Mine operators need to look into tunnels after blasting or a rockfall, before anyone walks in. They need a small four-rotor inspection drone that finds its own way in the dark without satellite signals, lights the walls and floor, and brings back pictures and a map. A small robotics firm will build it to order for single mines. Its trade is electronics and research robots. It has no money for moulds, and one technician assembles each craft with hand tools.

The air is damp and dusty, and the craft will touch rock and land on rubble. The crew changes packs by hand and replaces a broken corner on site with hand tools. The pilot must be able to stop the rotors by radio, even if the navigation computer has failed.

The navigation software is tied to these instruments:
- scanning lidar, 170 g, which needs a clear view all round; M3 holes 40 apart in front, 56 behind, rows 80 apart
- computer, 85.6 x 56.5 mm; M2.5 holes at 49 x 58
- action camera, 62 x 45 x 33 mm
- laser rangefinder and flow camera, both looking down

| Target | Value |
|---|---|
| Volume | 10 a year |
| Take-off mass | 1.5 kg |
| Hover on one 14.8 V pack | 0.13 h at 300 W, a fifth of the charge left |
| Peak lift | at least twice the weight |
| Size with rotors turning | at most 620 x 500 mm, 280 mm high |
| Clearance under the standing craft | at least 25 mm |
| Camera aim, set by hand | 15° down to 60° up |
| Knock on camera or lidar | 50 N |
| Hard landing on one foot | 60 N |
| Parts and bought-in work | 2,500 euros a craft |

The designer's answer:

**What the tunnel asks**

1. **Mass and energy pull against each other.** Hovering for 0.13 h at 300 W takes 39 Wh. With a fifth kept back, that needs 49 Wh: 14.8 V x 3.3 Ah. Such a pack weighs 310 g. My mass budget is frame 358, motors and propellers 213, pack 310, computer 195, lidar 170, camera with holder 156, lights and boards 142, screws and plugs 180: 1,724 g, before wires and heavy copper. To reach 1.5 kg the pack would have to shrink to about 90 g, which flies for under three minutes. I keep the flight time at the cost of the mass. Nothing cheap saves 224 g, so I have to ask the buyer: may the craft weigh more?

2. **Landing is the frame's worst case.** 60 N on one foot is 3.5 times the weight. Peak thrust is only 12.5 N a rotor.

**Rotors round a tall load**

3. **Motors stand 350 mm apart across and 250 mm along, with 203 mm propellers.** The sweep is 553 x 453 mm. A square of 300 mm would be 503 mm long, over the limit. A square of 250 mm would bring the blades to 23.5 mm from the centreline, over the body and into its leads. As built they stay 73.5 mm away, and neighbouring sweeps are 47 mm apart. At equal thrust, hover power rises as the diameter falls: 178 mm propellers would raise the rotors' share from about 255 to 290 W and cut the flight to about 0.12 h.

4. **Motors are size 2308, 1,400 rpm per volt, driving the propellers directly.** Hover needs 1.72 x 9.81 / 4 = 4.2 N each. Thrust follows torque, so that takes 0.15 x 4.2 / 12.5 = 0.05 N m, against 0.09 lasting and 0.15 peak. Four peaks give 50 N, three times the weight. Peak current is 22 A a motor; the controller's channels carry 31 A and the motor plugs 30 A.

5. **The lidar goes on top.** Under the belly, legs would cut its view. On top its beam runs at 233 mm, about 100 mm above the propeller hubs. A 50 mm storey below its deck holds the computer, with 15 mm of air over the heat sink.

**A body made of two plates and a battery**

6. **The pack lies between two plates 30 mm apart.** On top it would take the computer's place; underneath it would cover the flow camera. Pack and pad are 28 mm high, so 2 mm is left for the 1.2 mm strap and sliding play. The gap also gives the arm roots their depth: 60 N x 181 mm = 10.9 N m at the plates' edge, which is about 360 N in each plate.

7. **The bottom plate is also the power board.** Peak current is 91 A. Loose cables would need joints and labour; a four-layer board with heavy copper carries the current and the arms at once.

8. **The other plates are bare glass laminate, 1.6 mm.** Carbon sheet is stiffer and lighter, but would be a separate purchase for ten sets a year. Glass laminate is drilled and routed with the circuit boards, and it doesn't conduct under them. The cost aim decides this.

**Arms and legs that break singly**

9. **The arms are sintered nylon (PA12).** A mould at a guessed 8,000 euros would add 800 to each of the first ten craft. Tube arms would need clamps and separate brackets for lamp, leg and plug. A printed box includes them: two 1.8 mm flanks joined by a truss above and one below, which resists twist. Both flanks have the same seats for lamp and plug, so one arm fits all four corners.

10. **Each leg stands under its motor.** Central skids would stand close together and obstruct the sensors that look down. Here the feet are about 440 mm apart across and 287 mm along. The legs hold the camera's tilt axis 100 mm up, for ground clearance. Leg and motor share four M3 screws. Aluminium sleeves 10.5 mm long pass through 11 mm of nylon, so the screws pinch the joint but can't crush it. The shin is 18 x 0.6 mm aluminium tube, bonded at both ends.

**Seeing in the dark**

11. **A 10 W light bar lies along the forward flank of each front arm.** There the propeller wash cools it. Four LEDs under the right wing light the floor for the flow camera; the rangefinder hangs under the left wing.

12. **The camera hangs from five interleaved fingers on an M5 thumb screw.** A tilt motor would add mass for an angle set once a flight. A 50 N knock 40 mm below the pivot turns it with 2 N m. If the clamp slips, a heel on the mount ends the downward swing.

**Power and leads**

13. **Flight control has its own 5 V.** The speed controller's regulator feeds the flight controller and radio receiver, so the kill switch outlives the computer. A separate 20 W converter feeds the computer and instruments, which draw 13 + 2.5 + 2 + 0.7 + 0.6 = 18.8 W; that leaves 1.2 W for the wireless adapter. I still have to check its draw; if it needs more, the converter must be larger.

14. **The main path has no fuse,** because a blown fuse drops the craft. The battery plug isolates it, but only by hand. A short could start a fire, so all copper and joints from the battery socket to the speed controller, its board included, are sealed against damp dust and rock. The plate's main copper runs in its two inner layers, clear of every edge and screw hole. Epoxy covers the plate's live joints up to the fuses. Brushed silicone covers the speed controller's board, its soldered leads and its signal plug; only the heat sink's fins stay bare. One core of the signal lead takes the pack's voltage on to the flight controller, unfused, so that board and its end of the lead are coated too, all but the USB and receiver sockets. Branches to the converter and lights are fused.

15. **Leads are clipped or tied** so that none can reach a propeller. Motor wires run along the arms; two of the three USB leads run under the belly and up round the tail. The camera's lead has a loose loop for the tilt.

**Making ten a year**

- Plates: routed flat; the cutter rounds the inside corners.
- Arms, legs, feet, camera holder, battery stop, floor lamp cup: powder-printed, the loaded ones laid so that their main bending runs along the layers; brass inserts in the arms and the camera mount.
- Shins: sawn tube, square above and mitred at the foot.
- Lidar posts: turned and tapped bar.
- Pads: laser-cut foam and silicone.
- Bought: motors, propellers, instruments, controllers, lights, plugs, standoffs, dampers, screws.

**Putting it together, and taking it apart**

1. Press sleeves into the legs; bond leg, shin and foot. Fit inserts, motor and leg to each arm, and light and driver to the front pair.
2. Build the roof, computer, lidar and camera groups aside.
3. Fit the socket, strap, controllers, flow camera and battery stop to the bottom plate. Both controllers' boards are brushed beforehand, while their undersides can be reached, with sockets and solder pads left bare. Seal the main path's joints and the rest of the speed controller, and let them set, before the flight controller covers them; seal the flight controller's signal plug last.
4. Set each arm on its key, fit three screws from below, then plug and ties.
5. Lower the roof and screw it to the arms. Add converter, computer, lidar and camera.
6. Test rotation and the kill switch on a bench supply, then fit propellers and battery.

An arm comes out sideways after six screws, one tie and its plugs. The pack slides out at the tail once its main plug and balance lead are free and its strap is open.

**Check against the brief**

- Volume: met in principle; no piece needs a mould, and one technician can screw, tie, bond, solder and press every joint by hand.
- Mass 1.5 kg: missed, 1.72 kg plus wires, copper, guards and what the larger pack adds.
- Hover 0.13 h at 300 W: missed once the wires are in. The pack holds enough for 300 W (39 / 300 = 0.13 h), with nothing spare for the uncounted mass: each 100 g adds about 22 W, and 39 / 322 = 0.12 h. The pack must grow to suit the weighed craft, which adds mass and may need a longer bay.
- Peak lift: met by calculation, 50 N against 2 x 16.9 = 33.8 N; the 82 A of steady full throttle still give about 44 N.
- Size: met without the guards, 553 x 453 x 247 mm of the 620 x 500 x 280 mm allowed. That leaves them 33 mm at each side and 23 mm at each end.
- Clearance: met, 32 mm under the camera at its lowest tilt, where 25 mm is asked.
- Camera aim: met, 20° down to 73° up for the 15° and 60° needed.
- Touching rock: missed. The blade tips stand farthest out and strike first, so each rotor needs a guard, within the size limit and at some cost in mass. I still have to work out a mount that clears the light bar, and a stiffness that keeps the guard off the blades in a knock and doesn't let it shake in step with the rotors, which hover at 167 turns a second. The model below still lacks the guards, the larger pack, a thicker camera door and the coatings, seal and cover named under damp and dust, and all of these hold up its release.
- Knock on the lidar: to be tested. The posts see only 25 MPa (12.5 N x 40 mm on a 6 mm post with an M3 bore), but the deck, its standoffs and the bought chassis have to be proved.
- Knock on the camera: missed by calculation. The lens stands 6.5 mm ahead of its frame and 14 mm off its middle, so a knock can put 37 N on one side of the door, whose rim reaches about 67 MPa; sintered PA12 bears about 48. At 2.5 mm thick instead of 1.8 it would see about 35 MPa, still to be tested.
- Landing on one foot: to be tested. I estimate 38 MPa at the arm's worst corner, against about 48 MPa for sintered PA12.
- Instruments: met; each has its own holes or holder, and the lidar sees over the rotors. Finding the way and mapping with them has to be tested in a dark tunnel.
- Light: wall and floor lamps fitted; brightness to be tested.
- Radio stop: met in the wiring, tested on every craft. Its reach round a tunnel's bends isn't shown: it has to be measured underground, and the flight controller's response to a lost signal settled.
- Hand service: met in layout, times to be tested.
- Damp and dust: missed. The main path is sealed, but the lidar's belt is open, the floor lamp's cup isn't sealed, the motor bearings have only shields, and the boards of the computer, converter, light drivers, range adapter and flow camera are bare. Those boards need a coating, the cup a seal and the belt a cover; then the craft has to be tested.
- Cost: not costed; the parts list must be priced against the 2,500 euros before release. Glass laminate, printed arms and the combined power board serve it.
- Other weak spot: the battery plug is rated 90 A and sees 91 A for an instant. The speed controller must be set to limit that surge, or a larger plug fitted.

design.py (build123d, millimetres) builds the pieces and their assembly, and ends with product, the parts list, where each made piece names the folder of its shop programs. Its other words: bodies: what moves as one, the first standing still; joins: how the copies of a body hold; joints: a tree, each at 0 in the pose drawn; holds_by: the pair that keeps a setting, or hand, or load; stops: copies that meet at the end of a range; couples: gears, screws, belts and cables; cables: drawn only; order: each copy with the way it comes from, and how far; show: about six seconds of the product at work; in_place: wound, tied or threaded where it sits; yearly: how many are made in a year; spec: the ratings, loads, sizes and flows of such a product; drives: what moves each axis; balances: it walks, flies, swims or balances. Part 1 of 3:

FILE: design.py
"""Mine inspection quadcopter. The nose points to -y, the craft's left to +x."""
import math

from build123d import *


# Layout
ROTOR_X, ROTOR_Y = 175, 125
FRONT_SWEEP, REAR_SWEEP = 25, 20
BLADE_ANGLES = (85, 5, 25, -20)  # front left, front right, rear right, rear left
PLATE_T, BOARD_T, OWN_BOARD_T = 1.6, 1.6, 1
BAY_Z, PLATE_GAP, PAD_Z = 88, 30, 100  # BAY_Z is the floor of the bay between the plates
BOTTOM_Z, TOP_Z = BAY_Z - PLATE_T, BAY_Z + PLATE_GAP
ROOF_Z = TOP_Z + PLATE_T
M3_CLEAR, M25_CLEAR, SMALL_CLEAR, SMALL_PILOT, LARGE_PILOT = 3.4, 2.9, 2.5, 1.8, 2.4
INSERT_D, INSERT_L, INSERT_HOLE, LEAD_IN = 4, 6, 7.5, 0.4
STANDOFF_L, DECK_STANDOFF_L, STANDOFF_AF = 10, 50, 5.5

# Arm: origin on the motor pad, x outward
ARM_L, ROOT_L, ROOT_W, TIP_W = 156, 24, 26, 20
ROOT_X, ROOT_TOP, ROOT_BOTTOM = ROOT_L - ARM_L, TOP_Z - PAD_Z, BAY_Z - PAD_Z
ARM_WALL, CHORD_W, BRACE_W, WINDOW_R, RELIEF_DEPTH = 1.8, 4, 3.6, 1.5, 0.7
PAD_D, PAD_T, SHAFT_CLEAR, TONGUE_W, TONGUE_X, SEAT_PLAY = 30, 5.5, 7, 10, -14, 0.3
ARM_SIDE = [(-ARM_L, ROOT_BOTTOM), (ROOT_X + 2, ROOT_BOTTOM), (-114, -10), (-94, -11), (-74, -14), (-64, -14), (-25, -18), (-21, -29), (-14, -29), (-6, -11),
            (-6, 0), (-17, 0), (-22, 2), (-66, 13), (-71, 12), (-112, ROOT_TOP), (-ARM_L, ROOT_TOP)]
ARM_ROOM = [(ROOT_X, -7), (-114, -5), (-94, -6), (-74, -10), (-18, -14), (-18, -3), (-62, 8), (-112, 13), (ROOT_X, 13)]  # between the upper and the lower truss
ROOT_ROOM = [(-ARM_L, -10.4), (-145, -10.4), (ROOT_X - 1.6, -7), (ROOT_X - 1.6, 13), (-145, 16.4), (-ARM_L, 16.4)]
ARM_RELIEFS = [[(-129, -6), (-116, -4), (-116, 12), (-129, 12)], [(-104, -5), (-93, -5), (-83, 9), (-104, 11)], [(-89, -6), (-74, -9), (-64, -10), (-79, 8)],
               [(-75, 8), (-60, -10), (-44, -5), (-44, 3), (-62, 7)], [(-33, -12), (-22, -13), (-19, -4), (-33, 0)]]
TRUSS_NODES = (ROOT_X, -106, -76, -46, -17)
ROOT_INSERTS, ROOT_BOSS_D = [(-138, 7.5), (-138, -7.5), (-151, 0)], 8
KEY_L, KEY_W, KEY_H, KEY_PLAY, SHOULDER_T = 10, 3.6, 1.4, 0.2, 1.6  # a key and a shoulder place the root on each plate
TIE_SEATS, TIE_W, TIE_T = ((-110, -10.5, ROOT_TOP), (-38, -18.5, 6.5)), 2.5, 1  # x, lower and upper seat
LAND_Y, LAND_W, LEDGE_T, LEDGE_H, LEDGE_RIM, BAR_PLAY = 13.4, 6, 1.4, 2.9, 0.6, 0.3  # the ledges stand above the bar's LEDs and bear the ties
DRIVER_X, DRIVER_Z, DRIVER_PITCH, DRIVER_SIZE = -76, -17.5, 30, (54, 16)
PHASE_D, PHASE_PITCH, PHASE_TIE_Z, MR30_W, MR30_H, MR30_SOCKET, MR30_GRIP = 1.8, 3.5, 3.7, 13.3, 5.3, (-10, 4), 8  # the motor's lead and its MR30 plug

# Leg, shin and foot
LEG_D, LEG_LEAN, FOOT_X, FLANGE_T, FLANGE_W = 18, 18, 49, 5.5, 24
SHIN_L, SHIN_WALL, SOLE_T = 52, 0.6, 3
SPIGOT_D, SPIGOT_L, FOOT_PLUG_L, LEG_BORE, LEG_BORE_L = 16.4, 16, 9, 14, 46
HIP_X = FOOT_X - (PAD_Z - SOLE_T - PAD_T - FLANGE_T / 2) * math.tan(math.radians(LEG_LEAN))
GUSSET, GUSSET_W = [(4, -PAD_T - FLANGE_T), (HIP_X, -PAD_T - FLANGE_T), (19, -27)], 14
LIMITER_D, LIMITER_HOLE, LIMITER_HEAD_D, LIMITER_HEAD_T = 5, 5.4, 7, 1  # metal sleeves round the motor's screws
LIMITER_L = PAD_T + FLANGE_T - 0.5  # as long as the thinnest pad and flange, so that the screws always pinch the arm

# Outrunner 2308, M3 mounting cross 16 x 19, T-type propeller seat
MOTOR_HOLES = [(9.5, 0), (-9.5, 0), (0, 8), (0, -8)]
MOTOR_D, MOTOR_BASE_T, MOTOR_H, MOTOR_LEAD_X = 28.5, 4, 24, -15
RING_Z, RING_H, RING_T = 5, 12.5, 0.8
STATOR_D, STATOR_H, STATOR_Z, TEETH, POLES, AIR_GAP, TUBE_D = 23, 8, 7, 12, 14, 0.25, 11
SHAFT_D, BEARING_D, BEARING_W, BEARING_ZS, RACE_D = 4, 9, 4, (1.5, 12), 5.6  # bearing 684
PROP_D, PROP_PITCH, HUB_D, HUB_T, COVER_T, PROP_SCREWS = 203, 69, 18, 4, 2, [(0, 6), (0, -6)]
BLADE = [(5, 10, 3, 0), (16, 13, 2.8, 0.45), (28, 19, 2.3, 1), (42, 21, 1.9, 1), (58, 19.5, 1.6, 1), (74, 16, 1.3, 1), (90, 11.5, 1, 1),
         (PROP_D / 2, 6, 0.7, 1)]  # radius, chord, thickness, share of the full pitch

# Light bars
BAR_L, BAR_W, BAR_T, PHOSPHOR_T, BAR_DROOP, BAR_X, BAR_Z = 190, 15, 1.6, 1, 11, -28, -11
BAR_END, BAR_HOLE = 5, 2  # bare ends of the strip, each with a hole

# Plates: the left half of each outline, before, between and behind the ears that hold the arms
BOTTOM_HALF_W, TOP_HALF_W, TAIL_Y, BOTTOM_NOSE_Y = 40, 44, 120, -102
BOTTOM_OUTLINE = [(22, BOTTOM_NOSE_Y), (30, -84)], [(BOTTOM_HALF_W, -44), (BOTTOM_HALF_W, 54)], [(48, TAIL_Y)]
TOP_OUTLINE = [(10, -153), (20, -142), (29, -102), (33, -85)], [(TOP_HALF_W, -44), (TOP_HALF_W, 56)], [(33, 97), (27, 114)]
PLATE_R = 4
NOSE_POSTS, NOSE_HOLES, NOSE_HOLE_D = [(14, -96), (-14, -96)], [(16, -113), (-16, -113)], 7
DECK_POSTS = [(x, y) for x in (38, -38) for y in (-34, 56)]
THUMB_NOTCH_X, THUMB_NOTCH = -3, (32, 44)  # in the tail, under the pack
ROOF_WINDOWS = [((0, -33), (44, 36)), ((0, 16), (61, 28)), ((0, 31), (44, 58)), ((67, 4), (32, 26)), ((17, -78), (14, 20)), ((5, 99), (30, 16)), ((-62, -7), (24, 11))]  # middle and size
GROMMET_AT = (-17, -78)  # the grommet passes the plugs of both its leads
RUBBER_GROMMET_HOLE = 14  # hole in the panel
RUBBER_GROMMET_T = 1.5  # panel thickness
RUBBER_GROMMET_BORE = 10  # bore, for the cable
RUBBER_GROMMET_OD = 18  # flange diameter
RUBBER_GROMMET_F = 2  # flange thickness, each side
RUBBER_GROMMET_H = 5.5  # height over all
RUBBER_GROMMET_SKIN = 0  # skin that closes the bore at the outer face, 0 if open
CLIP_DROP, USB_LEAD_D, CAMERA_CLIPS, FLOW_CLIP, CONTROLLER_CLIPS = 4, 3.2, [(27, -46), (27, 42), (-26, 110)], (-33, 98), [(27, -5), (12, 80)]
TAIL_TIE, TAIL_TIE_HOLE, AERIAL_D, AERIAL_TIE_ZS = (-21, 103), 3.2, 2.4, (142, 156)

# Computer: 85.6 x 56.5 board, M2.5 at 49 x 58, on a damped deck
DAMPERS, DAMPER_GAP, DAMPER_D, DAMPER_NECK, DAMPER_LIP = [(x, y) for x in (35.5, -35.5) for y in (-17, 41)], 9, 12, 6.5, 9
DECK_Z, COMPUTER_DECK = ROOF_Z + DAMPER_GAP, (62, 88)
COMPUTER_Y, COMPUTER_SIZE, COMPUTER_LIFT = 12, (56.5, 85.6), 6.5
COMPUTER_HOLES = [(x, y) for x in (24.5, -24.5) for y in (-39.3, 18.7)]
COMPUTER_Z = DECK_Z + PLATE_T + COMPUTER_LIFT + BOARD_T  # the board's upper face
USB_XS, USB_ZS, USB_Y, USB_GRIP_L, HEADER_X, HEADER_H, JACK_Y, JACK_Z = (-19, -1), (3.8, 12), 45, 20, -24.5, 8.5, -30, 6
HEADER_Y, HEADER_PITCH, HEADER_ROWS = -10, 2.54, 20  # the 40-pin header of the Raspberry Pi standard
SIDE_SOCKETS = [(-11, (9, 15, 6)), (7, (7, 12, 2.6))]  # y and size

# Scanning lidar: origin under the chassis, on the head's axis
LIDAR_DECK_Z, LIDAR_DECK, LIDAR_DECK_Y = ROOF_Z + DECK_STANDOFF_L, (86, 102), 12
POST_D, POST_L, POST_THREAD, POST_DRILLED, POST_CHAMFER = 6, 36, 8, 10, 0.3
LIDAR_Y, LIDAR_Z = 20, LIDAR_DECK_Z + PLATE_T + POST_L
LIDAR_HOLES = [(20, -46), (-20, -46), (28, 34), (-28, 34)]
CHASSIS_T, HEAD_D, HEAD_Z, HEAD_H, HEAD_WALL, SCAN_Z = 4, 75, 9, 31, 1.5, 26
PULLEY_Y, PULLEY_R, RIM_R, BELT_D, BELT_Z = -49, 7.5, 33, 2, 6.8
LIDAR_MOTOR_D, LIDAR_MOTOR_H = 32, 21
SPINDLE_D, SPINDLE_RACE_D, SPINDLE_BEARING_D, SPINDLE_BEARING_W = 25, 28.8, 37, 7  # bearing 6805

# Camera: origin on its pivot; action camera fingers, 3 thick and 15 across, on M5
PIVOT_Y, PIVOT_Z, FINGER_T, FINGER_R, FINGER_PLAY, PIVOT_HOLE = -127, 100, 3, 7.5, 0.2, 5.4
FINGER_PITCH = FINGER_T + FINGER_PLAY
CLAMP_X = 2 * FINGER_PITCH + FINGER_T / 2
FINGER_L, NUT_POCKET, COLLAR_D, COLLAR_H = 14, 7.92, 13, 4.5
CAMERA_SIZE, CAMERA_DEPTH, CAMERA_R, CAMERA_Z, CAMERA_FRONT = (62, 45), 24.5, 7, -40, -12.5
LENS_AT, LENS_COVER, DISPLAY_AT, CAMERA_PORT_Z, SEAM = (-14, -5.5), 28, (15, -4), -28, 0.4
FRAME_WALL, FRAME_PLAY, FRAME_LIP, DOOR_T = 3, 0.3, 1.5, 1.8
FRAME_SIZE = tuple(v + 2 * (FRAME_WALL + FRAME_PLAY) for v in CAMERA_SIZE)
FOAM_SIZE, FOAM_X, FOAM_SQUEEZE = (4, 26, 2), 28.5, 0.65
DOOR_Y = CAMERA_FRONT + CAMERA_DEPTH + FOAM_SIZE[2] - FOAM_SQUEEZE
DOOR_SCREWS = [(x, CAMERA_Z + z) for x in (31, -31) for z in (22.5, -22.5)]
MOUNT_T, HEEL_DROP, TILT_UP, TILT_DOWN = 9, 7.2, -73, 20
MOUNT_TAIL, MOUNT_INSERTS = (13, 58), [(0, y) for y in (-13, 13, 31, 52)]

# Small sensors and boards
RANGE_AT, RANGE_HOLES = (72, 4), [(x, y) for x in (13.7, -13.7) for y in (19, -19)]
RANGE_CASE, RANGE_EAR_T, BARREL_D, BARREL_L, BARREL_PITCH = (20, 48, 14), 2.5, 19.5, 22, 26
ADAPTER_SIZE, ADAPTER_SENSOR_PLUG, ADAPTER_HOST_PLUG = (36, 48), (0, 24), (-9, 0)
RANGE_PLUG_AT, RANGE_PLUG = (82, 41), (10, 11, 5)
FLOW_X, FLOW_SIZE, FLOW_HOLES, SONAR_X = -12, (46, 35), [(x, y) for x in (7.5, -31.5) for y in (14, -14)], -23
STACK_Y, STACK_HOLES = -40, [(x, y) for x in (15.25, -15.25) for y in (15.25, -15.25)]  # 30.5 flight stack
ESC_W, FC_W, BOBBIN_H, PHASE_PADS = 42, 36, 8, (3, 7, 11)
ESC_Z = BAY_Z + STANDOFF_L
FC_Z = ESC_Z + BOARD_T + BOBBIN_H
SHELF_Z = ROOF_Z + STANDOFF_L  # underside of the converter and the adapter
CONVERTER_Y, CONVERTER_SIZE, CONVERTER_HOLES = -78, (56, 40), [(x, y) for x in (23.5, -23.5) for y in (15.5, -15.5)]
TERMINAL_X, TERMINAL_PITCH, TERMINAL_SIZE, TERMINAL_ENTRY = 22.5, 5.08, (9.8, 10.2, 10), 4
LAMP_AT, HOLDER_D, HOLDER_H, HOLDER_WALL, HOLDER_SCREWS = (-66, 3), 50, 18, 1.2, [(0, 21), (0, -21)]
LAMP_BOARD_W, LAMP_BOARD_DROP, LAMP_SCREWS = 34, 6.5, [(0, 13.5), (0, -13.5)]
LED_D, LED_H, LEDS = 10, 13.5, [(x, y) for x in (8.5, -8.5) for y in (7.5, -7.5)]
RECEIVER_AT, RECEIVER_SIZE, RECEIVER_DROP = (-64, 8), (26, 17, 6), (-26, 12)

# Battery and the sockets of the bottom plate
BATTERY_SIZE, GRIP_PAD, GRIP_PAD_Y = (43, 135, 26), (24, 40, 2), 72
STOP_Y, STOP_W, STOP_T, STOP_PAD, STOP_FOOT = -5, 40, 1.6, (38, 24, 2), (26, 25)  # STOP_Y is the wall's rear face
LOW_HEAD_D, LOW_HEAD_T = 6, 0.8
STOP_PEGS, STOP_POST_D, PEG_D, PEG_HOLE = [(15, -3), (-15, -3)], 6, 3.6, 4
BATTERY_Y = STOP_Y + STOP_PAD[2] + BATTERY_SIZE[1] / 2
STRAP_Y, STRAP_W, STRAP_T, STRAP_SLOT = 62, 16, 1.2, (3, 19)
XT90_AT, XT90_PITCH, XT90_W, XT90_H, XT90_L, XT90_GRIP = (35.5, 102), 10.9, 20.8, 10.3, 24.6, 14
ESC_FEED, ESC_FEED_PITCH, ESC_FEED_HOLE, XT90_HOLE, MAIN_LEAD_D = (0, STACK_Y - 25), 12, 3.75, 3.8, 5
CONVERTER_PLUG, DIMMER_PLUG, LAMP_PLUG, BAR_PLUG_Y, PHASE_X = (-19, -80), (-10, -78), (-35, 28), -36, 29
ALARM_AT, ALARM_SIZE = (-35, 106), (20, 28, 9)
PLUG_TOP, PLUG_SIDE = 6, 2.4  # where a lead leaves an upright and a lying socket

UP, DOWN = (Align.CENTER, Align.CENTER, Align.MIN), (Align.CENTER, Align.CENTER, Align.MAX)
FLIP = Rot(180, 0, 0)
ARMS = [Pos(ROTOR_X, -ROTOR_Y, PAD_Z) * Rot(0, 0, -FRONT_SWEEP), Pos(-ROTOR_X, -ROTOR_Y, PAD_Z) * Rot(0, 0, 180 + FRONT_SWEEP),
        Pos(-ROTOR_X, ROTOR_Y, PAD_Z) * Rot(0, 0, 180 - REAR_SWEEP), Pos(ROTOR_X, ROTOR_Y, PAD_Z) * Rot(0, 0, REAR_SWEEP)]
FRONT_ARMS = [(ARMS[0], -1), (ARMS[1], 1)]  # each with the side that faces forward
PLUG_SIDES = (1, -1, 1, -1)  # the flank of each arm that faces the craft's waist
ROTORS = [Pos(arm.position) * Rot(0, 0, angle) for arm, angle in zip(ARMS, BLADE_ANGLES)]
ANKLE = Pos(FOOT_X, 0, SOLE_T - PAD_Z)
LEAN = Rot(0, -LEG_LEAN, 0)


def spot(place, x, y, z=0):
    """A point of a placed piece, in the craft's frame."""
    return tuple((place * Pos(x, y, z)).position)


def shifted(points, x=0, y=0):
    return [(a + x, b + y) for a, b in points]


def from_above(points, z):
    return [Pos(x, y, z) for x, y in points]


def from_below(points, z):
    return [Pos(x, y, z) * FLIP for x, y in points]


def plate_outline(nose, waist, tail):
    """Both halves, with an ear under each arm's root."""
    front, rear = ([spot(arm, ROOT_X - KEY_PLAY, s * ROOT_W / 2)[:2] for s in (-1, 1)] for arm in (ARMS[0], ARMS[3]))
    half = [*nose, *front, *waist, *rear, *tail]
    return [*half, *[(-x, y) for x, y in reversed(half)]]


ARM_SCREWS = [spot(arm, x, y)[:2] for arm in ARMS for x, y in ROOT_INSERTS]
STACK_POSTS, CONVERTER_POSTS = shifted(STACK_HOLES, y=STACK_Y), shifted(CONVERTER_HOLES, y=CONVERTER_Y)
RANGE_POSTS, LIDAR_POSTS = shifted(RANGE_HOLES, *RANGE_AT), shifted(LIDAR_HOLES, y=LIDAR_Y)
KEY_SLOTS = [Pos(0, 0, -PAD_Z) * arm * Pos(ROOT_X, 0) for arm in ARMS]  # open, so that an arm slides out between the plates
PEG_HOLES, TAIL_TIE_PITCH = shifted(STOP_PEGS, y=STOP_Y), 2 * USB_LEAD_D + TIE_T
BOTTOM_HOLES = [*ARM_SCREWS, *NOSE_POSTS, *STACK_POSTS, *FLOW_HOLES]


# ---------------------------------------------------------------- frame

def make_bottom_plate():
    """Also the board that spreads the battery's current."""
    with BuildPart() as plate:
        with BuildSketch() as outline:
            Polygon(*plate_outline(*BOTTOM_OUTLINE), align=None)
            fillet(outline.vertices(), PLATE_R)
            with Locations(KEY_SLOTS):
                SlotOverall(2 * (KEY_L + 1), KEY_W + 2 * KEY_PLAY, mode=Mode.SUBTRACT)
            with Locations((THUMB_NOTCH_X, TAIL_Y)):
                RectangleRounded(*THUMB_NOTCH, 5, mode=Mode.SUBTRACT)
            with Locations(PEG_HOLES):
                Circle(PEG_HOLE / 2, mode=Mode.SUBTRACT)
            with Locations((0, STRAP_Y)), GridLocations(BATTERY_SIZE[0] + STRAP_T, 0, 2, 1):
                SlotOverall(STRAP_SLOT[1], STRAP_SLOT[0], rotation=90, mode=Mode.SUBTRACT)
            with Locations(BOTTOM_HOLES):
                Circle(M3_CLEAR / 2, mode=Mode.SUBTRACT)
            for at, pitch, d in ((XT90_AT, XT90_PITCH, XT90_HOLE), (ESC_FEED, ESC_FEED_PITCH, ESC_FEED_HOLE)):  # plated holes of the main current
                with Locations(at), GridLocations(pitch, 0, 2, 1):
                    Circle(d / 2, mode=Mode.SUBTRACT)
        extrude(amount=PLATE_T)
    return plate.part


def make_top_plate():
    with BuildPart() as plate:
        with BuildSketch() as outline:
            Polygon(*plate_outline(*TOP_OUTLINE), align=None)
            with Locations((0, RANGE_AT[1])):  # wing for the rangefinder
                Rectangle(RANGE_AT[0] + 19, 49, align=(Align.MIN, Align.CENTER))
            with Locations((RANGE_AT[0] + 19, RANGE_PLUG_AT[1] + RANGE_PLUG[1] / 2)):  # tab for its plug
                Rectangle(16, 24, align=(Align.MAX, Align.MAX))
            with Locations((0, LAMP_AT[1])):  # wing for the floor light
                Rectangle(14 - LAMP_AT[0], HOLDER_D + 2, align=(Align.MAX, Align.CENTER))
            fillet(outline.vertices(), PLATE_R)
            with Locations(KEY_SLOTS):
                SlotOverall(2 * (KEY_L + 1), KEY_W + 2 * KEY_PLAY, mode=Mode.SUBTRACT)
            for at, size in ROOF_WINDOWS:  # air for the speed controller, ways for the leads
                with Locations(at):
                    RectangleRounded(*size, 5, mode=Mode.SUBTRACT)
        extrude(amount=PLATE_T)
        with Locations(*ARM_SCREWS, *NOSE_POSTS, *DECK_POSTS, *CONVERTER_POSTS, *RANGE_POSTS, *shifted(MOUNT_INSERTS, y=PIVOT_Y), *shifted(HOLDER_SCREWS, *LAMP_AT)):
            Hole(M3_CLEAR / 2)
        with Locations(DAMPERS):
            Hole(DAMPER_NECK / 2)
        with Locations(NOSE_HOLES):
            Hole(NOSE_HOLE_D / 2)
        with Locations(PEG_HOLES):
            Hole(PEG_HOLE / 2)
        with Locations(GROMMET_AT):
            Hole(RUBBER_GROMMET_HOLE / 2)
        with Locations(TAIL_TIE), GridLocations(TAIL_TIE_PITCH, 0, 2, 1):
            Hole(TAIL_TIE_HOLE / 2)
    return plate.part


def make_computer_deck():
    ears = shifted(DAMPERS, y=-COMPUTER_Y)
    with BuildPart() as deck:
        with BuildSketch() as outline:
            Rectangle(*COMPUTER_DECK)
            fillet(outline.vertices(), 3)
            with Locations([(0, y) for x, y in ears if x > 0]):
                SlotCenterToCenter(2 * ears[0][0], 13)
            fillet([v for v in outline.vertices() if abs(abs(v.X) - COMPUTER_DECK[0] / 2) < 0.01 and abs(v.Y) < COMPUTER_DECK[1] / 2 - 4], 2)
            RectangleRounded(42, 74, 6, mode=Mode.SUBTRACT)
        extrude(amount=PLATE_T)
        with Locations(ears):
            Hole(DAMPER_NECK / 2)
        with Locations(COMPUTER_HOLES):
            Hole(M25_CLEAR / 2)
    return deck.part


def make_lidar_deck():
    with BuildPart() as deck:
        with BuildSketch():
            RectangleRounded(*LIDAR_DECK, 5)
            with Locations((0, 2)):
                RectangleRounded(66, 68, 10, mode=Mode.SUBTRACT)  # lets the computer's heat out
            SlotOverall(LIDAR_DECK[1] - 16, 28, rotation=90, mode=Mode.SUBTRACT)
        extrude(amount=PLATE_T)
        with Locations(shifted(DECK_POSTS + LIDAR_POSTS, y=-LIDAR_DECK_Y)):
            Hole(M3_CLEAR / 2)
    return deck.part


def arm_edge(x):
    """Half the arm's width at x."""
    return TIP_W / 2 + (ROOT_W - TIP_W) / 2 * max(x, ROOT_X) / ROOT_X


def bar_middle(x):
    """Height of the light bar's middle line on the arm."""
    return BAR_Z - (x - BAR_X) * math.tan(math.radians(BAR_DROOP))


def truss_windows():
    """The openings between the chords and the zigzag braces."""
    first, last = TRUSS_NODES[0], TRUSS_NODES[-1]
    nodes = [Vector(x, (arm_edge(x) - CHORD_W / 2) * (-1) ** k) for k, x in enumerate(TRUSS_NODES)]
    with BuildSketch() as windows:
        Polygon(*[(x, s * (arm_edge(x) - CHORD_W)) for x, s in ((first + 1, -1), (last - 2, -1), (last - 2, 1), (first + 1, 1))], align=None)
        for a, b in zip(nodes, nodes[1:]):
            with Locations((a + b) / 2):
                Rectangle((b - a).length + 4, BRACE_W, rotation=math.degrees(math.atan2(b.Y - a.Y, b.X - a.X)), mode=Mode.SUBTRACT)
        fillet(windows.vertices(), WINDOW_R)
    return windows.sketch


def flange_outline(play):
    """The leg's flange, on the pad's underside."""
    with BuildSketch(Plane.XY.offset(-PAD_T)) as outline:
        Polygon(*[(x, s * (y + play)) for s in (1, -1) for x, y in [(0, FLANGE_W / 2), (6, FLANGE_W / 2), (HIP_X + 2, LEG_D / 2 + 0.8)][::s]], align=None)
        SlotOverall(FLANGE_W + 2 * play, TONGUE_W + 2 * play, rotation=90)
        SlotOverall(2 * (play - TONGUE_X), TONGUE_W + 2 * play)
        with Locations((HIP_X, 0)):
            Circle(LEG_D / 2 + 1.5 + play)
    return outline.sketch


def arm_outside(side, inset):
    """The side view, cut to the tapered plan less inset."""
    with BuildPart() as blank:
        with BuildSketch(Plane.XZ):
            Polygon(*side, align=None)
        extrude(amount=PAD_D / 2, both=True)
        with BuildSketch():
            Polygon(*[(x, inset - arm_edge(x)) for x in (-ARM_L, ROOT_X, 0)], *[(x, arm_edge(x) - inset) for x in (0, ROOT_X, -ARM_L)], align=None)
        extrude(amount=40, both=True, mode=Mode.INTERSECT)
    return blank.part


def make_arm():
    """Two flanks with a truss above and one below: a closed box against twist."""
    taper = math.atan2((ROOT_W - TIP_W) / 2, -ROOT_X)
    bosses = [(DRIVER_X + s * DRIVER_PITCH / 2, 0) for s in (1, -1)]
    with BuildPart() as arm:
        add(arm_outside(ARM_SIDE, 0))
        for x, low, high in TIE_SEATS:  # lands for the light bar and the motor's plug
            with Locations([(x, s * (LAND_Y + arm_edge(x) - 1) / 2, low) for s in (1, -1)]):
                Box(LAND_W, LAND_Y - arm_edge(x) + 1, high - low, align=UP)
            with Locations(Pos(x, 0, bar_middle(x)) * Rot(0, BAR_DROOP, 0)), GridLocations(0, 2 * LAND_Y + LEDGE_H + LEDGE_RIM, 1, 2):
                with Locations([(0, 0, s * (BAR_W / 2 + BAR_PLAY + LEDGE_T / 2)) for s in (1, -1)]):
                    Box(LAND_W, LEDGE_H + LEDGE_RIM, LEDGE_T)
            with Locations([(x, s * (LAND_Y + LEDGE_H + 1), bar_middle(x)) for s in (1, -1)]):
                Box(TIE_W + 0.7, 2, 2 * BAR_W, mode=Mode.SUBTRACT)  # groove for the tie
        with Locations((-16, 0, -19)):  # two stub feet remain under the pad
            Box(24, TIP_W - 2 * ARM_WALL, 12, align=DOWN, mode=Mode.SUBTRACT)
        Cylinder(PAD_D / 2, PAD_T + FLANGE_T, align=DOWN)
        with BuildSketch(Plane.XZ):  # a skirt carries the flanks on round the leg's flange
            Polygon((2, -PAD_T - FLANGE_T), (8, -PAD_T), (PAD_D, -PAD_T), (PAD_D, -PAD_T - FLANGE_T), align=None)
        extrude(amount=PAD_D, both=True, mode=Mode.SUBTRACT)
        extrude(flange_outline(SEAT_PLAY), amount=-30, mode=Mode.SUBTRACT)
        with Locations(Pos(0, 0, bar_middle(0)) * Rot(0, BAR_DROOP, 0)), GridLocations(0, 2 * LAND_Y + LEDGE_H, 1, 2):
            Box(PAD_D, LEDGE_H, BAR_W + 2 * BAR_PLAY, mode=Mode.SUBTRACT)  # the skirt is the bar's third land
        add(arm_outside(ARM_ROOM, ARM_WALL), mode=Mode.SUBTRACT)
        extrude(truss_windows(), amount=40, both=True, mode=Mode.SUBTRACT)
        add(arm_outside(ROOT_ROOM, ARM_WALL), mode=Mode.SUBTRACT)
        with Locations(*from_above(ROOT_INSERTS, ROOT_TOP), *from_below(ROOT_INSERTS, ROOT_BOTTOM)):
            Cylinder(ROOT_BOSS_D / 2, INSERT_HOLE, align=DOWN)
        with BuildSketch(Pos(ROOT_X, 0, ROOT_TOP), Pos(ROOT_X, 0, ROOT_BOTTOM - KEY_H)):
            Rectangle(SHOULDER_T, ROOT_W - 2, align=(Align.MIN, Align.CENTER))
            with Locations(((SHOULDER_T - KEY_L) / 2, 0)):
                SlotOverall(KEY_L + SHOULDER_T, KEY_W)
        extrude(amount=KEY_H)
        for side in (1, -1):  # sunk panels between the ribs of each flank
            flank = Plane((0, side * TIP_W / 2, 0), x_dir=(math.cos(taper), -side * math.sin(taper), 0), z_dir=(-side * math.sin(taper), -math.cos(taper), 0))
            with BuildSketch(flank):
                for panel in ARM_RELIEFS:
                    Polygon(*panel, align=None)
            extrude(amount=RELIEF_DEPTH, both=True, mode=Mode.SUBTRACT)
        with Locations([(x, y, DRIVER_Z) for x, y in bosses]):  # for the light driver
            Cylinder(2.6, 9, align=UP)
            Cylinder(SMALL_PILOT / 2, 6, align=UP, mode=Mode.SUBTRACT)
        with Locations((-17.5, 0, -24)):
            Cylinder(1.4, PAD_D, rotation=(90, 0, 0), mode=Mode.SUBTRACT)
        with Locations(*from_above(ROOT_INSERTS, ROOT_TOP), *from_below(ROOT_INSERTS, ROOT_BOTTOM)):
            CounterSinkHole(INSERT_D / 2, INSERT_D / 2 + LEAD_IN, INSERT_HOLE, 90)
        with Locations(MOTOR_HOLES):
            Hole(LIMITER_HOLE / 2, PAD_T)
        Hole(SHAFT_CLEAR / 2, PAD_T)
    return arm.part


def make_leg():
    """Origin as the arm's. The motor's four screws hold its flange under the pad."""
    knee = Plane(ANKLE * LEAN * Pos(0, 0, SHIN_L))
    with BuildPart() as leg:
        with BuildSketch(knee.offset(-SPIGOT_L)):
            Circle(SPIGOT_D / 2)
        extrude(amount=SPIGOT_L)
        chamfer(leg.faces().sort_by(Axis.Z)[0].edges(), 0.8)
        with BuildSketch(knee):
            Circle(LEG_D / 2)
        extrude(amount=PAD_Z - SHIN_L)
        split(bisect_by=Plane.XY.offset(-PAD_T - 1), keep=Keep.BOTTOM)
        extrude(flange_outline(0), amount=-FLANGE_T)
        split(bisect_by=Plane((PAD_D / 2 + 5, 0, -PAD_T), z_dir=(0.5, 0, 1)), keep=Keep.BOTTOM)  # the shoulder slopes away
        with BuildSketch(Plane.XZ):
            Polygon(*GUSSET, align=None)
        extrude(amount=GUSSET_W / 2, both=True)
        with Locations((*MOTOR_HOLES[0], -PAD_T - FLANGE_T)):
            Cylinder(LIMITER_HEAD_D / 2 + 0.4, 30, align=DOWN, mode=Mode.SUBTRACT)  # room for the outer screw and its sleeve
        with BuildSketch(knee.offset(-SPIGOT_L)):
            Circle(LEG_BORE / 2)
        extrude(amount=LEG_BORE_L, mode=Mode.SUBTRACT)
        with Locations([(x, y, -PAD_T) for x, y in MOTOR_HOLES]):
            Hole(LIMITER_D / 2, FLANGE_T)
        with Locations((0, 0, -PAD_T)):
            Hole(SHAFT_CLEAR / 2, FLANGE_T)
    return leg.part


def make_shin():
    with BuildPart() as shin:
        with BuildSketch(Plane.XY.offset(SHIN_L)):
            Circle(LEG_D / 2)
            Circle(LEG_D / 2 - SHIN_WALL, mode=Mode.SUBTRACT)
        extrude(amount=-SHIN_L - LEG_D)
        split(bisect_by=Plane(LEAN.inverse()), keep=Keep.TOP)
    return shin.part


def make_foot():
    with BuildPart() as foot:
        with BuildSketch(Plane(LEAN).offset(-5)):
            Circle(SPIGOT_D / 2)
        extrude(amount=FOOT_PLUG_L + 5)
        chamfer(foot.faces().sort_by(Axis.Z)[-1].edges(), 0.8)
        split(bisect_by=Plane.XY, keep=Keep.TOP)
        with BuildSketch():
            Circle(LEG_D / 2 + 0.5)
            with Locations((8, 0)):
                SlotOverall(11, 7)  # toe
        extrude(amount=-SOLE_T)
        chamfer(foot.faces().sort_by(Axis.Z)[0].edges(), 0.6)
        with BuildSketch(Plane(LEAN).offset(2)):
            Circle(LEG_BORE / 2)
        extrude(amount=FOOT_PLUG_L, mode=Mode.SUBTRACT)
    return foot.part


def make_lidar_post():
    with BuildPart() as post:
        Cylinder(POST_D / 2, POST_L, align=UP)
        chamfer(post.edges().filter_by(GeomType.CIRCLE), POST_CHAMFER)
        for end in (Plane(FLIP), Plane.XY.offset(POST_L)):
            with Locations(end):
                Cylinder(1.5, POST_THREAD, align=DOWN, mode=Mode.SUBTRACT)  # M3
                Cylinder(1.25, POST_DRILLED, align=DOWN, mode=Mode.SUBTRACT)
    return post.part


def make_battery_stop():
    """The bay's front wall, pegged into both plates"""
    wire_z = ESC_Z + BOARD_T / 2 - BAY_Z
    with BuildPart() as stop:
        with BuildSketch(Plane.XZ):
            Rectangle(STOP_W, PLATE_GAP, align=(Align.CENTER, Align.MIN))
            with Locations((0, wire_z)):  # a hook at each side keeps the rear motors' wires out of the pack's way
                RectangleRounded(2 * PHASE_X + 10, PHASE_D + 5, 2)
            with Locations((0, wire_z)), GridLocations(2 * PHASE_X, 0, 2, 1):
                SlotOverall(3 * PHASE_D + 1.2, PHASE_D + 0.6, mode=Mode.SUBTRACT)
                Rectangle(PHASE_D - 0.2, 5, align=(Align.CENTER, Align.MIN), mode=Mode.SUBTRACT)
        extrude(amount=STOP_T)
        with Locations(STOP_PEGS):
            Cylinder(STOP_POST_D / 2, PLATE_GAP, align=UP)
            with Locations((0, 0, -KEY_H)):
                Cylinder(PEG_D / 2, PLATE_GAP + 2 * KEY_H, align=UP)
        ends = stop.edges().group_by(Axis.Z)
        chamfer(ends[0] + ends[-1], LEAD_IN)
        with BuildSketch():  # the foot carries the pack's front end, and covers the flow sensor's screw
            Rectangle(*STOP_FOOT, align=(Align.CENTER, Align.MIN))
            with Locations((0, 8)):
                RectangleRounded(STOP_FOOT[0] - 12, 10, 2, mode=Mode.SUBTRACT)
        extrude(amount=GRIP_PAD[2])
        chamfer(stop.faces().sort_by(Axis.Y)[-1].edges().sort_by(Axis.Z)[-1], 1)
        with Locations((FLOW_HOLES[0][0], FLOW_HOLES[0][1] - STOP_Y)):
            Cylinder(LOW_HEAD_D / 2 + 0.5, LOW_HEAD_T + 0.2, align=UP, mode=Mode.SUBTRACT)
    return stop.part


def make_stop_pad():
    """Foam between the stop and the pack"""
    with BuildPart() as pad:
        with BuildSketch():
            RectangleRounded(*STOP_PAD[:2], 2)
        extrude(amount=STOP_PAD[2])
    return pad.part


def make_battery_pad():
    with BuildPart() as pad:
        with BuildSketch():
            RectangleRounded(*GRIP_PAD[:2], 4)
        extrude(amount=GRIP_PAD[2])
    return pad.part


# ---------------------------------------------------------------- camera holder

def finger(foot_z):
    """From the pivot to foot_z, which lies inside its base."""
    with BuildPart() as blade:
        with BuildSketch(Plane.YZ):
            Circle(FINGER_R)
            with Locations((0, foot_z / 2)):
                Rectangle(2 * FINGER_R, abs(foot_z))
            Circle(PIVOT_HOLE / 2, mode=Mode.SUBTRACT)
        extrude(amount=FINGER_T / 2, both=True)
        chamfer([edge for face in blade.faces().filter_by(Axis.X) for edge in face.edges()], LEAD_IN)
    return blade.part


def make_camera_mount():
    top = TOP_Z - PIVOT_Z
    with BuildPart() as mount:
        with BuildSketch(Plane.XY.offset(top)):
            RectangleRounded(4 * FINGER_PITCH + FINGER_T + 2, 36, 4)
            RectangleRounded(*MOUNT_TAIL, 4, align=(Align.CENTER, Align.MIN))  # leads a knock on the camera past the nose standoffs
        extrude(amount=-MOUNT_T)
        Box(4 * CLAMP_X, 2 * FINGER_R + 2, FINGER_L, align=UP, mode=Mode.SUBTRACT)  # frees the fingers, so that the screw can draw them shut
        with GridLocations(2 * FINGER_PITCH, 0, 3, 1):
            add(finger(FINGER_L + 1))
        with Locations((0, FINGER_R - 2.5, -HEEL_DROP)):  # heel that ends the downward tilt
            Box(FINGER_T, 10, HEEL_DROP + top - MOUNT_T + 1, align=(Align.CENTER, Align.MIN, Align.MIN))
        with BuildSketch(Plane.YZ.offset(CLAMP_X)):  # collar that grips the M5 nut
            Circle(COLLAR_D / 2)
            RegularPolygon(NUT_POCKET / 2, 6, major_radius=False, rotation=30, mode=Mode.SUBTRACT)
        extrude(amount=COLLAR_H)
        chamfer(mount.faces().sort_by(Axis.X)[-1].inner_wires()[0].edges(), LEAD_IN)
        with BuildSketch(Plane.XY.offset(top)):  # pockets between the tail's inserts
            for (x, front), (x, rear) in zip(MOUNT_INSERTS[1:], MOUNT_INSERTS[2:]):
                with Locations((x, (front + rear) / 2)):
                    RectangleRounded(MOUNT_TAIL[0] - 5, rear - front - ROOT_BOSS_D, 2)
        extrude(amount=2 - MOUNT_T, mode=Mode.SUBTRACT)
        with Locations([(x, y, top) for x, y in MOUNT_INSERTS]):
            CounterSinkHole(INSERT_D / 2, INSERT_D / 2 + LEAD_IN, INSERT_HOLE, 90)
    return mount.part


def facing(y):
    """An upright plane through the camera's middle, looking forward."""
    return Plane((0, y, CAMERA_Z), x_dir=(1, 0, 0), z_dir=(0, -1, 0))


def make_camera_frame():
    back, depth, roof = DOOR_Y, DOOR_Y - CAMERA_FRONT, CAMERA_Z + FRAME_SIZE[1] / 2
    with BuildPart() as frame:
        with BuildSketch(facing(back)):
            RectangleRounded(*FRAME_SIZE, 4)
        extrude(amount=depth + FRAME_LIP)
        fillet(frame.faces().sort_by(Axis.Y)[0].edges(), 1.4)
        with BuildSketch(facing(back)):
            RectangleRounded(*[v + 2 * FRAME_PLAY for v in CAMERA_SIZE], CAMERA_R + FRAME_PLAY)
        extrude(amount=depth, mode=Mode.SUBTRACT)
        chamfer(frame.faces().sort_by(Axis.Y)[-1].inner_wires()[0].edges(), LEAD_IN)
        with BuildSketch(facing(back)):
            RectangleRounded(*[v - 4 for v in CAMERA_SIZE], CAMERA_R - 2)
        extrude(amount=2 * depth, mode=Mode.SUBTRACT)
        with BuildSketch(Plane.YZ):  # windows for the socket and the side button
            with Locations((0, CAMERA_Z + 5)):
                RectangleRounded(14, 24, 3)
        extrude(amount=FRAME_SIZE[0], both=True, mode=Mode.SUBTRACT)
        with BuildSketch(Plane.XY.offset(CAMERA_Z)):  # window for the shutter button
            RectangleRounded(CAMERA_SIZE[0] - 2 * CAMERA_R, 17, 4)
        extrude(amount=-FRAME_SIZE[1], mode=Mode.SUBTRACT)
        with BuildSketch(Plane.XY.offset(CAMERA_Z)), GridLocations(38, 0, 2, 1):  # and two beside the fingers
            RectangleRounded(12, 14, 3)
        extrude(amount=FRAME_SIZE[1], mode=Mode.SUBTRACT)
        with GridLocations(2 * FINGER_PITCH, 0, 2, 1):
            add(finger(roof))
        with Locations((0, 0, roof)):
            Box(2 * FINGER_PITCH + FINGER_T + 8, 2 * FINGER_R + 4, 3, align=UP)
        with Locations([Location((x, back, z), (-90, 0, 0)) for x, z in DOOR_SCREWS]):
            Hole(SMALL_PILOT / 2, 6.5)
    return frame.part


def make_camera_door():
    """Shuts the camera in its frame"""
    with BuildPart() as door:
        with BuildSketch():
            RectangleRounded(*FRAME_SIZE, 4)
            RectangleRounded(CAMERA_SIZE[0] - 10, CAMERA_SIZE[1] - 10, 4, mode=Mode.SUBTRACT)
        extrude(amount=DOOR_T)
        with Locations(shifted(DOOR_SCREWS, y=-CAMERA_Z)):
            Hole(SMALL_CLEAR / 2)
    return door.part


def make_camera_pad():
    """Foam on the door; it presses the camera against the frame's lip"""
    with BuildPart() as pad:
        with BuildSketch():
            RectangleRounded(*FOAM_SIZE[:2], 1)
        extrude(amount=FOAM_SIZE[2])
    return pad.part


# ---------------------------------------------------------------- lights and small boards

def make_floor_light_holder():
    """A cup that hangs under the right wing; origin in its rim."""
    floor = HOLDER_WALL - HOLDER_H
    with BuildPart() as holder:
        Cylinder(HOLDER_D / 2, HOLDER_H, align=DOWN)
        fillet(holder.faces().sort_by(Axis.Z)[0].edges(), 3)
        offset(amount=-HOLDER_WALL, openings=holder.faces().sort_by(Axis.Z)[-1])
        with Locations(HOLDER_SCREWS):
            Cylinder(3.3, -floor, align=DOWN)
            Hole(LARGE_PILOT / 2, 9.5)
        with Locations([(x, y, -LAMP_BOARD_DROP - OWN_BOARD_T) for x, y in LAMP_SCREWS]):
            Cylinder(2.8, -floor - LAMP_BOARD_DROP - OWN_BOARD_T, align=DOWN)
            Cylinder(SMALL_PILOT / 2, 6.5, align=DOWN, mode=Mode.SUBTRACT)
        with Locations([(x, y, floor) for x, y in LEDS]):
            Hole(LED_D / 2 + 0.4, HOLDER_WALL)
        with Locations((HOLDER_D / 2, 0, 0)):  # the lead's way in
            Box(10, 8, LAMP_BOARD_DROP + 1, align=DOWN, mode=Mode.SUBTRACT)
    return holder.part


def circuit_board(size, holes, hole_d, corner=2, thickness=OWN_BOARD_T):
    with BuildPart() as board:
        with BuildSketch():
            RectangleRounded(*size, corner)
            with Locations(holes):
                Circle(hole_d / 2, mode=Mode.SUBTRACT)
        extrude(amount=thickness)
    return board.part


def make_converter_board():
    return circuit_board(CONVERTER_SIZE, CONVERTER_HOLES, M3_CLEAR)


def make_range_adapter_board():
    return circuit_board(ADAPTER_SIZE, RANGE_HOLES, M3_CLEAR)


def make_light_driver_board():
    return circuit_board(DRIVER_SIZE, [(DRIVER_PITCH / 2, 0), (-DRIVER_PITCH / 2, 0)], SMALL_CLEAR)


def make_floor_light_board():
    return circuit_board((LAMP_BOARD_W, LAMP_BOARD_W), LAMP_SCREWS, SMALL_CLEAR, 6)


# ---------------------------------------------------------------- bought: motor and propeller

def tube(outside, bore, low, high):
    with BuildPart() as ring:
        with BuildSketch(Plane.XY.offset(low)):
            Circle(outside / 2)
            Circle(bore / 2, mode=Mode.SUBTRACT)
        extrude(amount=high - low)
    return ring.part


def make_motor_base():
    with BuildPart() as base:
        with BuildSketch():
            Circle(MOTOR_D / 2 - 0.5)
            with PolarLocations(MOTOR_D / 2, 4, 45):
                Circle(5.5, mode=Mode.SUBTRACT)
            Rectangle(-MOTOR_LEAD_X, 6.4, align=(Align.MAX, Align.CENTER))  # the leads leave here
        extrude(amount=MOTOR_BASE_T)
        Cylinder(TUBE_D / 2, BEARING_ZS[1] + BEARING_W, align=UP)
        Hole(BEARING_D / 2 - 0.7)
        Cylinder(BEARING_D / 2, BEARING_ZS[0] + BEARING_W, align=UP, mode=Mode.SUBTRACT)
        with Locations((0, 0, BEARING_ZS[1])):
            Cylinder(BEARING_D / 2, BEARING_W, align=UP, mode=Mode.SUBTRACT)
        with Locations(MOTOR_HOLES):
            Cylinder(1.5, MOTOR_BASE_T, align=UP, mode=Mode.SUBTRACT)
    return base.part


def make_motor_stator():
    with BuildPart() as stator:
        with BuildSketch(Plane.XY.offset(STATOR_Z)):
            Circle(STATOR_D / 2)
            Circle(STATOR_D / 2 - 0.8, mode=Mode.SUBTRACT)
            with PolarLocations(STATOR_D / 2, TEETH, 180 / TEETH):
                Rectangle(3, 1.4, mode=Mode.SUBTRACT)  # slot openings
            with PolarLocations(8.5, TEETH):
                Rectangle(5, 1.6)
            Circle(TUBE_D / 2 + 1.2)
            Circle(TUBE_D / 2, mode=Mode.SUBTRACT)
        extrude(amount=STATOR_H)
    return stator.part


def make_motor_windings():
    with BuildPart() as windings:
        with Locations((0, 0, STATOR_Z + STATOR_H / 2)), PolarLocations(8.7, TEETH):
            Box(3.4, 3.4, STATOR_H + 2.6)
            Box(4, 1.6, STATOR_H, mode=Mode.SUBTRACT)
        add(tube(18, 15, STATOR_Z - 1.7, STATOR_Z - 0.7))  # links between the coils
    return windings.part


def make_motor_ring():
    return tube(MOTOR_D, MOTOR_D - 2 * RING_T, RING_Z, RING_Z + RING_H)


def make_motor_magnets():
    with BuildPart() as magnets:
        add(tube(MOTOR_D - 2 * RING_T, STATOR_D + 2 * AIR_GAP, STATOR_Z - 0.5, RING_Z + RING_H))
        with Locations((0, 0, STATOR_Z + STATOR_H + 1)), PolarLocations(STATOR_D / 2 + 1, POLES):
            Box(4, 1.2, RING_H, align=DOWN, mode=Mode.SUBTRACT)  # gaps between the magnets, under their cage
    return magnets.part


def make_motor_cap():
    rim, seat = RING_Z + RING_H, HUB_D / 2
    with BuildPart() as cap:
        with BuildSketch(Plane.XZ):
            Polygon((SHAFT_D / 2, BEARING_ZS[1] + BEARING_W), (RACE_D / 2, BEARING_ZS[1] + BEARING_W), (RACE_D / 2, rim + 0.5), (seat + 1, rim + 0.5), (seat + 2, rim), (MOTOR_D / 2, rim),
                    (MOTOR_D / 2, rim + 1.5), (seat + 1, MOTOR_H - 1.5), (seat, MOTOR_H), (SHAFT_D / 2, MOTOR_H), align=None)
        revolve(axis=Axis.Z)
        with PolarLocations(11.1, 6):
            Hole(2.2)  # cooling holes
        with Locations([(x, y, MOTOR_H) for x, y in PROP_SCREWS]):
            Hole(1.5, 5)
    return cap.part


def make_motor_shaft():
    with BuildPart() as shaft:
        with Locations((0, 0, 0.2)):
            Cylinder(SHAFT_D / 2, MOTOR_H + HUB_T + COVER_T + 1, align=UP)
        chamfer(shaft.edges().filter_by(GeomType.CIRCLE), 0.3)
        add(tube(SHAFT_D + 1, 3.2, BEARING_ZS[0] - 0.6, BEARING_ZS[0]), mode=Mode.SUBTRACT)  # groove for DIN 6799 3.2
    return shaft.part


def make_motor_clip():
    with BuildPart() as clip:
        add(tube(7, 3.2, BEARING_ZS[0] - 0.6, BEARING_ZS[0]))
        Box(4, 2.7, 4, align=(Align.MIN, Align.CENTER, Align.MIN), mode=Mode.SUBTRACT)
    return clip.part


def make_motor_bearing_outer():
    return tube(BEARING_D, RACE_D + 1.6, 0, BEARING_W)


def make_motor_bearing_inner():
    """With its balls, between the shields."""
    with BuildPart() as ring:
        add(tube(RACE_D, SHAFT_D, 0, BEARING_W))
        add(tube(RACE_D + 1.5, RACE_D, 1, BEARING_W - 1))
    return ring.part


def propeller(hand):
    """Two blades of even pitch; hand 1 lifts when it turns anticlockwise, seen from above."""
    with BuildPart() as blade:
        for r, chord, thick, share in BLADE:
            twist = share * math.degrees(math.atan2(PROP_PITCH, 2 * math.pi * r))
            nose, tail = (hand * chord / 2, 0), (-hand * chord / 2, 0)
            with BuildSketch(Plane((r, 0, HUB_T / 2), x_dir=(0, 1, 0), z_dir=(1, 0, 0)).rotated((hand * twist, 0, 0))):
                with BuildLine():
                    Spline(nose, (0.2 * nose[0], 0.55 * thick), tail, tangents=((0, 1), (-hand, -0.3)))
                    Spline(tail, (0.2 * nose[0], -0.45 * thick), nose, tangents=((hand, -0.2), (0, 1)))
                make_face()
        loft()
    with BuildPart() as prop:
        Cylinder(HUB_D / 2, HUB_T, align=UP)
        with PolarLocations(0, 2):
            add(blade.part)
        Hole(SHAFT_D / 2 + 0.05)
        with Locations(PROP_SCREWS):
            Hole(1.6)
    return prop.part


def make_propeller_ccw():
    return propeller(1)


def make_propeller_cw():
    return propeller(-1)


def make_propeller_cover():
    with BuildPart() as cover:
        Cylinder(HUB_D / 2, COVER_T, align=UP)
        chamfer(cover.faces().sort_by(Axis.Z)[-1].edges(), 0.2)
        Hole(SHAFT_D / 2 + 0.05)
        with Locations(PROP_SCREWS):
            Hole(1.6)
    return cover.part


# ---------------------------------------------------------------- bought: scanning lidar

def make_lidar_chassis():
    with BuildPart() as chassis:
        with BuildSketch():
            Circle(RIM_R + 2)
            Polygon((-17, PULLEY_Y), (17, PULLEY_Y), (31, -15), (-31, -15), align=None)
            with Locations((0, PULLEY_Y)):
                Circle(LIDAR_MOTOR_D / 2 + 1)
            for x, y in LIDAR_HOLES:
                SlotCenterPoint((0.85 * x, 0.85 * y), (x, y), 10)
        extrude(amount=CHASSIS_T)
        Cylinder(SPINDLE_BEARING_D / 2 + 3, 5, align=DOWN)
        Hole(SPINDLE_BEARING_D / 2 - 1.5)
        with Locations((0, 0, CHASSIS_T)):
            Hole(SPINDLE_BEARING_D / 2, SPINDLE_BEARING_W)
        with Locations(LIDAR_HOLES):
            Hole(M3_CLEAR / 2)
        with Locations((0, PULLEY_Y)):
            Hole(3)
    return chassis.part


def make_lidar_board():
    """With the fixed coil, the light receiver and the socket"""
    with BuildPart() as board:
        with Locations((0, 0, -5)):
            Box(46, 50, BOARD_T, align=DOWN)
        with Locations((-15, -21, -5 - BOARD_T)):
            Box(14, 6, 4.5, align=DOWN)
        with Locations((4, 4, -5 - BOARD_T)):
            Box(12, 12, 1.5, align=DOWN)
        add(tube(20, 14, -5, -3.6))
    return board.part


def make_lidar_motor():
    with BuildPart() as motor:
        Cylinder(LIDAR_MOTOR_D / 2, LIDAR_MOTOR_H, align=DOWN)
        fillet(motor.faces().sort_by(Axis.Z)[0].edges(), 1)
        Cylinder(3, 2, align=UP)
        with Locations((0, 0, -LIDAR_MOTOR_H)):
            Cylinder(4, 1, align=DOWN)
        with Locations((0, 0, 2)):
            Hole(1.03, 16)
    return motor.part


def make_lidar_pulley():
    with BuildPart() as pulley:
        with Locations((0, 0, CHASSIS_T + 0.6)):
            Cylinder(PULLEY_R + 1, 5, align=UP)
            Cylinder(3.5, 8, align=UP)
            Cylinder(1, 18, align=DOWN)  # the motor's shaft
        with Locations((0, 0, BELT_Z)):
            add(tube(2 * PULLEY_R + 4, 2 * PULLEY_R - BELT_D, -BELT_D / 2 - 0.1, BELT_D / 2 + 0.1), mode=Mode.SUBTRACT)
    return pulley.part


def make_lidar_belt():
    lean = math.asin((RIM_R - PULLEY_R) / -PULLEY_Y)
    with BuildPart() as belt:
        with BuildSketch(Plane.XY.offset(BELT_Z)):
            for grow, mode in ((BELT_D / 2, Mode.ADD), (-BELT_D / 2, Mode.SUBTRACT)):
                big, small = [((r + grow) * math.cos(lean), y - (r + grow) * math.sin(lean)) for r, y in ((RIM_R, 0), (PULLEY_R, PULLEY_Y))]
                with BuildLine():
                    Line(small, big)
                    ThreePointArc(big, (0, RIM_R + grow), (-big[0], big[1]))
                    Line((-big[0], big[1]), (-small[0], small[1]))
                    ThreePointArc((-small[0], small[1]), (0, PULLEY_Y - PULLEY_R - grow), small)
                make_face(mode=mode)
        extrude(amount=BELT_D / 2, both=True)
    return belt.part


OPTICS = [(14, 16), (-16, 9)]  # lens and laser: x and diameter; they look to the rear

def make_lidar_head():
    top, rim = HEAD_Z + HEAD_H, RIM_R - BELT_D / 2
    with BuildPart() as head:
        with BuildSketch(Plane.XZ) as section:
            Polygon((SPINDLE_D / 2 - 2, CHASSIS_T - SPINDLE_BEARING_W), (SPINDLE_D / 2, CHASSIS_T - SPINDLE_BEARING_W), (SPINDLE_D / 2, CHASSIS_T), (SPINDLE_RACE_D / 2, CHASSIS_T),
                    (SPINDLE_RACE_D / 2, CHASSIS_T + 0.7), (RIM_R + 1, CHASSIS_T + 0.7), (RIM_R + 1, BELT_Z - 1.1), (rim, BELT_Z - 1.1), (rim, HEAD_Z), (HEAD_D / 2, HEAD_Z), (HEAD_D / 2, top),
                    (22, top), (21, top - 0.6), (0, top - 0.6), (0, top - 0.6 - HEAD_WALL), (HEAD_D / 2 - HEAD_WALL, top - 0.6 - HEAD_WALL), (HEAD_D / 2 - HEAD_WALL, HEAD_Z + HEAD_WALL),
                    (SPINDLE_D / 2 - 2, HEAD_Z + HEAD_WALL), align=None)
            fillet(section.vertices().group_by(Axis.Y)[-1].sort_by(Axis.X)[-1], 2)
        revolve(axis=Axis.Z)
        for x, d in OPTICS:
            with Locations((x, HEAD_D / 2, SCAN_Z)):
                Cylinder(d / 2, 30, rotation=(90, 0, 0), mode=Mode.SUBTRACT)
    return head.part


def make_lidar_optics():
    """The turning board with its laser and camera"""
    with BuildPart() as optics:
        with Locations((0, 0, HEAD_Z + HEAD_WALL)):
            Cylinder(30, BOARD_T, align=UP)
            Box(52, 8, SCAN_Z - HEAD_Z + 7, align=UP)
        for x, d in OPTICS:
            with Locations((x, 15, SCAN_Z)):
                Cylinder(d / 2 - 0.5, 26, rotation=(90, 0, 0))
    return optics.part


def make_lidar_bearing_outer():
    return tube(SPINDLE_BEARING_D, SPINDLE_RACE_D + 4.4, CHASSIS_T - SPINDLE_BEARING_W, CHASSIS_T)


def make_lidar_bearing_inner():
    with BuildPart() as ring:
        add(tube(SPINDLE_RACE_D, SPINDLE_D, CHASSIS_T - SPINDLE_BEARING_W, CHASSIS_T))
        add(tube(SPINDLE_RACE_D + 4.3, SPINDLE_RACE_D, CHASSIS_T - SPINDLE_BEARING_W + 2, CHASSIS_T - 2))
    return ring.part


# ---------------------------------------------------------------- bought: computer, controllers and sensors

def make_computer_base():
    with BuildPart() as base:
        with BuildSketch():
            RectangleRounded(*COMPUTER_SIZE, 3)
        extrude(amount=1.5)
        with Locations(COMPUTER_HOLES):
            Cylinder(2.5, COMPUTER_LIFT, align=UP)
            Hole(1.25)
    return base.part


def make_computer_board():
    """Origin on its upper face, as for the parts on it."""
    with BuildPart() as board:
        with BuildSketch():
            RectangleRounded(*COMPUTER_SIZE, 3)
        extrude(amount=-BOARD_T)
        with Locations((0, -10)):
            Box(17, 17, 2, align=UP)  # processor
    return board.part


def make_computer_heat_sink():
    with BuildPart() as sink:
        with Locations((-1, -9, 2)):
            Box(38, 54, 2, align=UP)
            with GridLocations(0, 53.2 / 19, 1, 20):
                Box(38, 0.8, 14, align=UP)
    return sink.part


def make_computer_ports():
    """Two double USB-A sockets, the network socket, and HDMI and micro USB at the side."""
    with BuildPart() as ports:
        with Locations([(x, USB_Y - 8.5) for x in USB_XS]):
            Box(14.6, 17, 15.8, align=UP)
        with Locations((18, USB_Y - 10.5)):
            Box(16, 21, 13.5, align=UP)
        with Locations((0, USB_Y - 12)):
            Box(40, 4, 1, align=UP)
        with Locations((COMPUTER_SIZE[0] / 2 - 6, USB_Y - 12)):
            Box(1, USB_Y - 2, 0.6, align=(Align.CENTER, Align.MAX, Align.MIN))
        for y, (depth, width, height) in SIDE_SOCKETS:
            with Locations((COMPUTER_SIZE[0] / 2, y, height / 2)):
                Box(depth, width, height, align=(Align.MAX, Align.CENTER, Align.CENTER))
                Box(depth, width - 1, height - 1, mode=Mode.SUBTRACT)
        with Locations([(x, USB_Y, z) for x in USB_XS for z in USB_ZS]):
            Box(12.1, 20, 4.6, mode=Mode.SUBTRACT)
        with Locations((18, USB_Y, 6.5)):
            Box(11.7, 24, 8, mode=Mode.SUBTRACT)
    return ports.part


def make_computer_headers():
    """The 40-pin header, the three front sockets and the 5.5 x 2.1 power jack."""
    with BuildPart() as headers:
        with Locations((HEADER_X, HEADER_Y)):
            Box(5, 51, HEADER_H, align=UP)
        with Locations((-10, -40)):
            Box(16, 5, 4, align=UP)
        with Locations((10, -39.5)), GridLocations(10, 0, 2, 1):
            Box(8, 4, 2, align=UP)
        with Locations((COMPUTER_SIZE[0] / 2 - 4.5, JACK_Y)):
            Box(9, 9, 11, align=UP)
        with BuildSketch():
            Polygon((HEADER_X, -38.5), (22, -38.5), (22, JACK_Y), (21, JACK_Y), (21, -37.5), (HEADER_X + 1, -37.5), (HEADER_X + 1, JACK_Y), (HEADER_X, JACK_Y), align=None)
        extrude(amount=0.6)
        with Locations((COMPUTER_SIZE[0] / 2, JACK_Y, JACK_Z)):
            Cylinder(2.8, 16, rotation=(0, 90, 0), mode=Mode.SUBTRACT)
    return headers.part


def usb_device(grip):
    """USB-A shell toward -y, its grip toward +y."""
    with BuildPart() as plug:
        Box(*grip, align=(Align.CENTER, Align.MIN, Align.CENTER))
        fillet(plug.edges().filter_by(Axis.Y), 2)
        Box(12, 10, 4.5, align=(Align.CENTER, Align.MAX, Align.CENTER))
    return plug.part


def make_usb_plug():
    return usb_device((15, USB_GRIP_L, 7.5))


def make_wireless_adapter():
    return usb_device((15, 14, 7))


def make_power_plug():
    """5.5 x 2.1 barrel toward -x; the lead leaves toward -y."""
    with BuildPart() as plug:
        with Locations((11, 0, 0)):
            Cylinder(4.5, 22, rotation=(0, 90, 0))
        with Locations((-4, 0, 0)):
            Cylinder(2.75, 8, rotation=(0, 90, 0))
        with Locations((18, -4, 0)):
            Cylinder(3.2, 8, rotation=(90, 0, 0))
    return plug.part
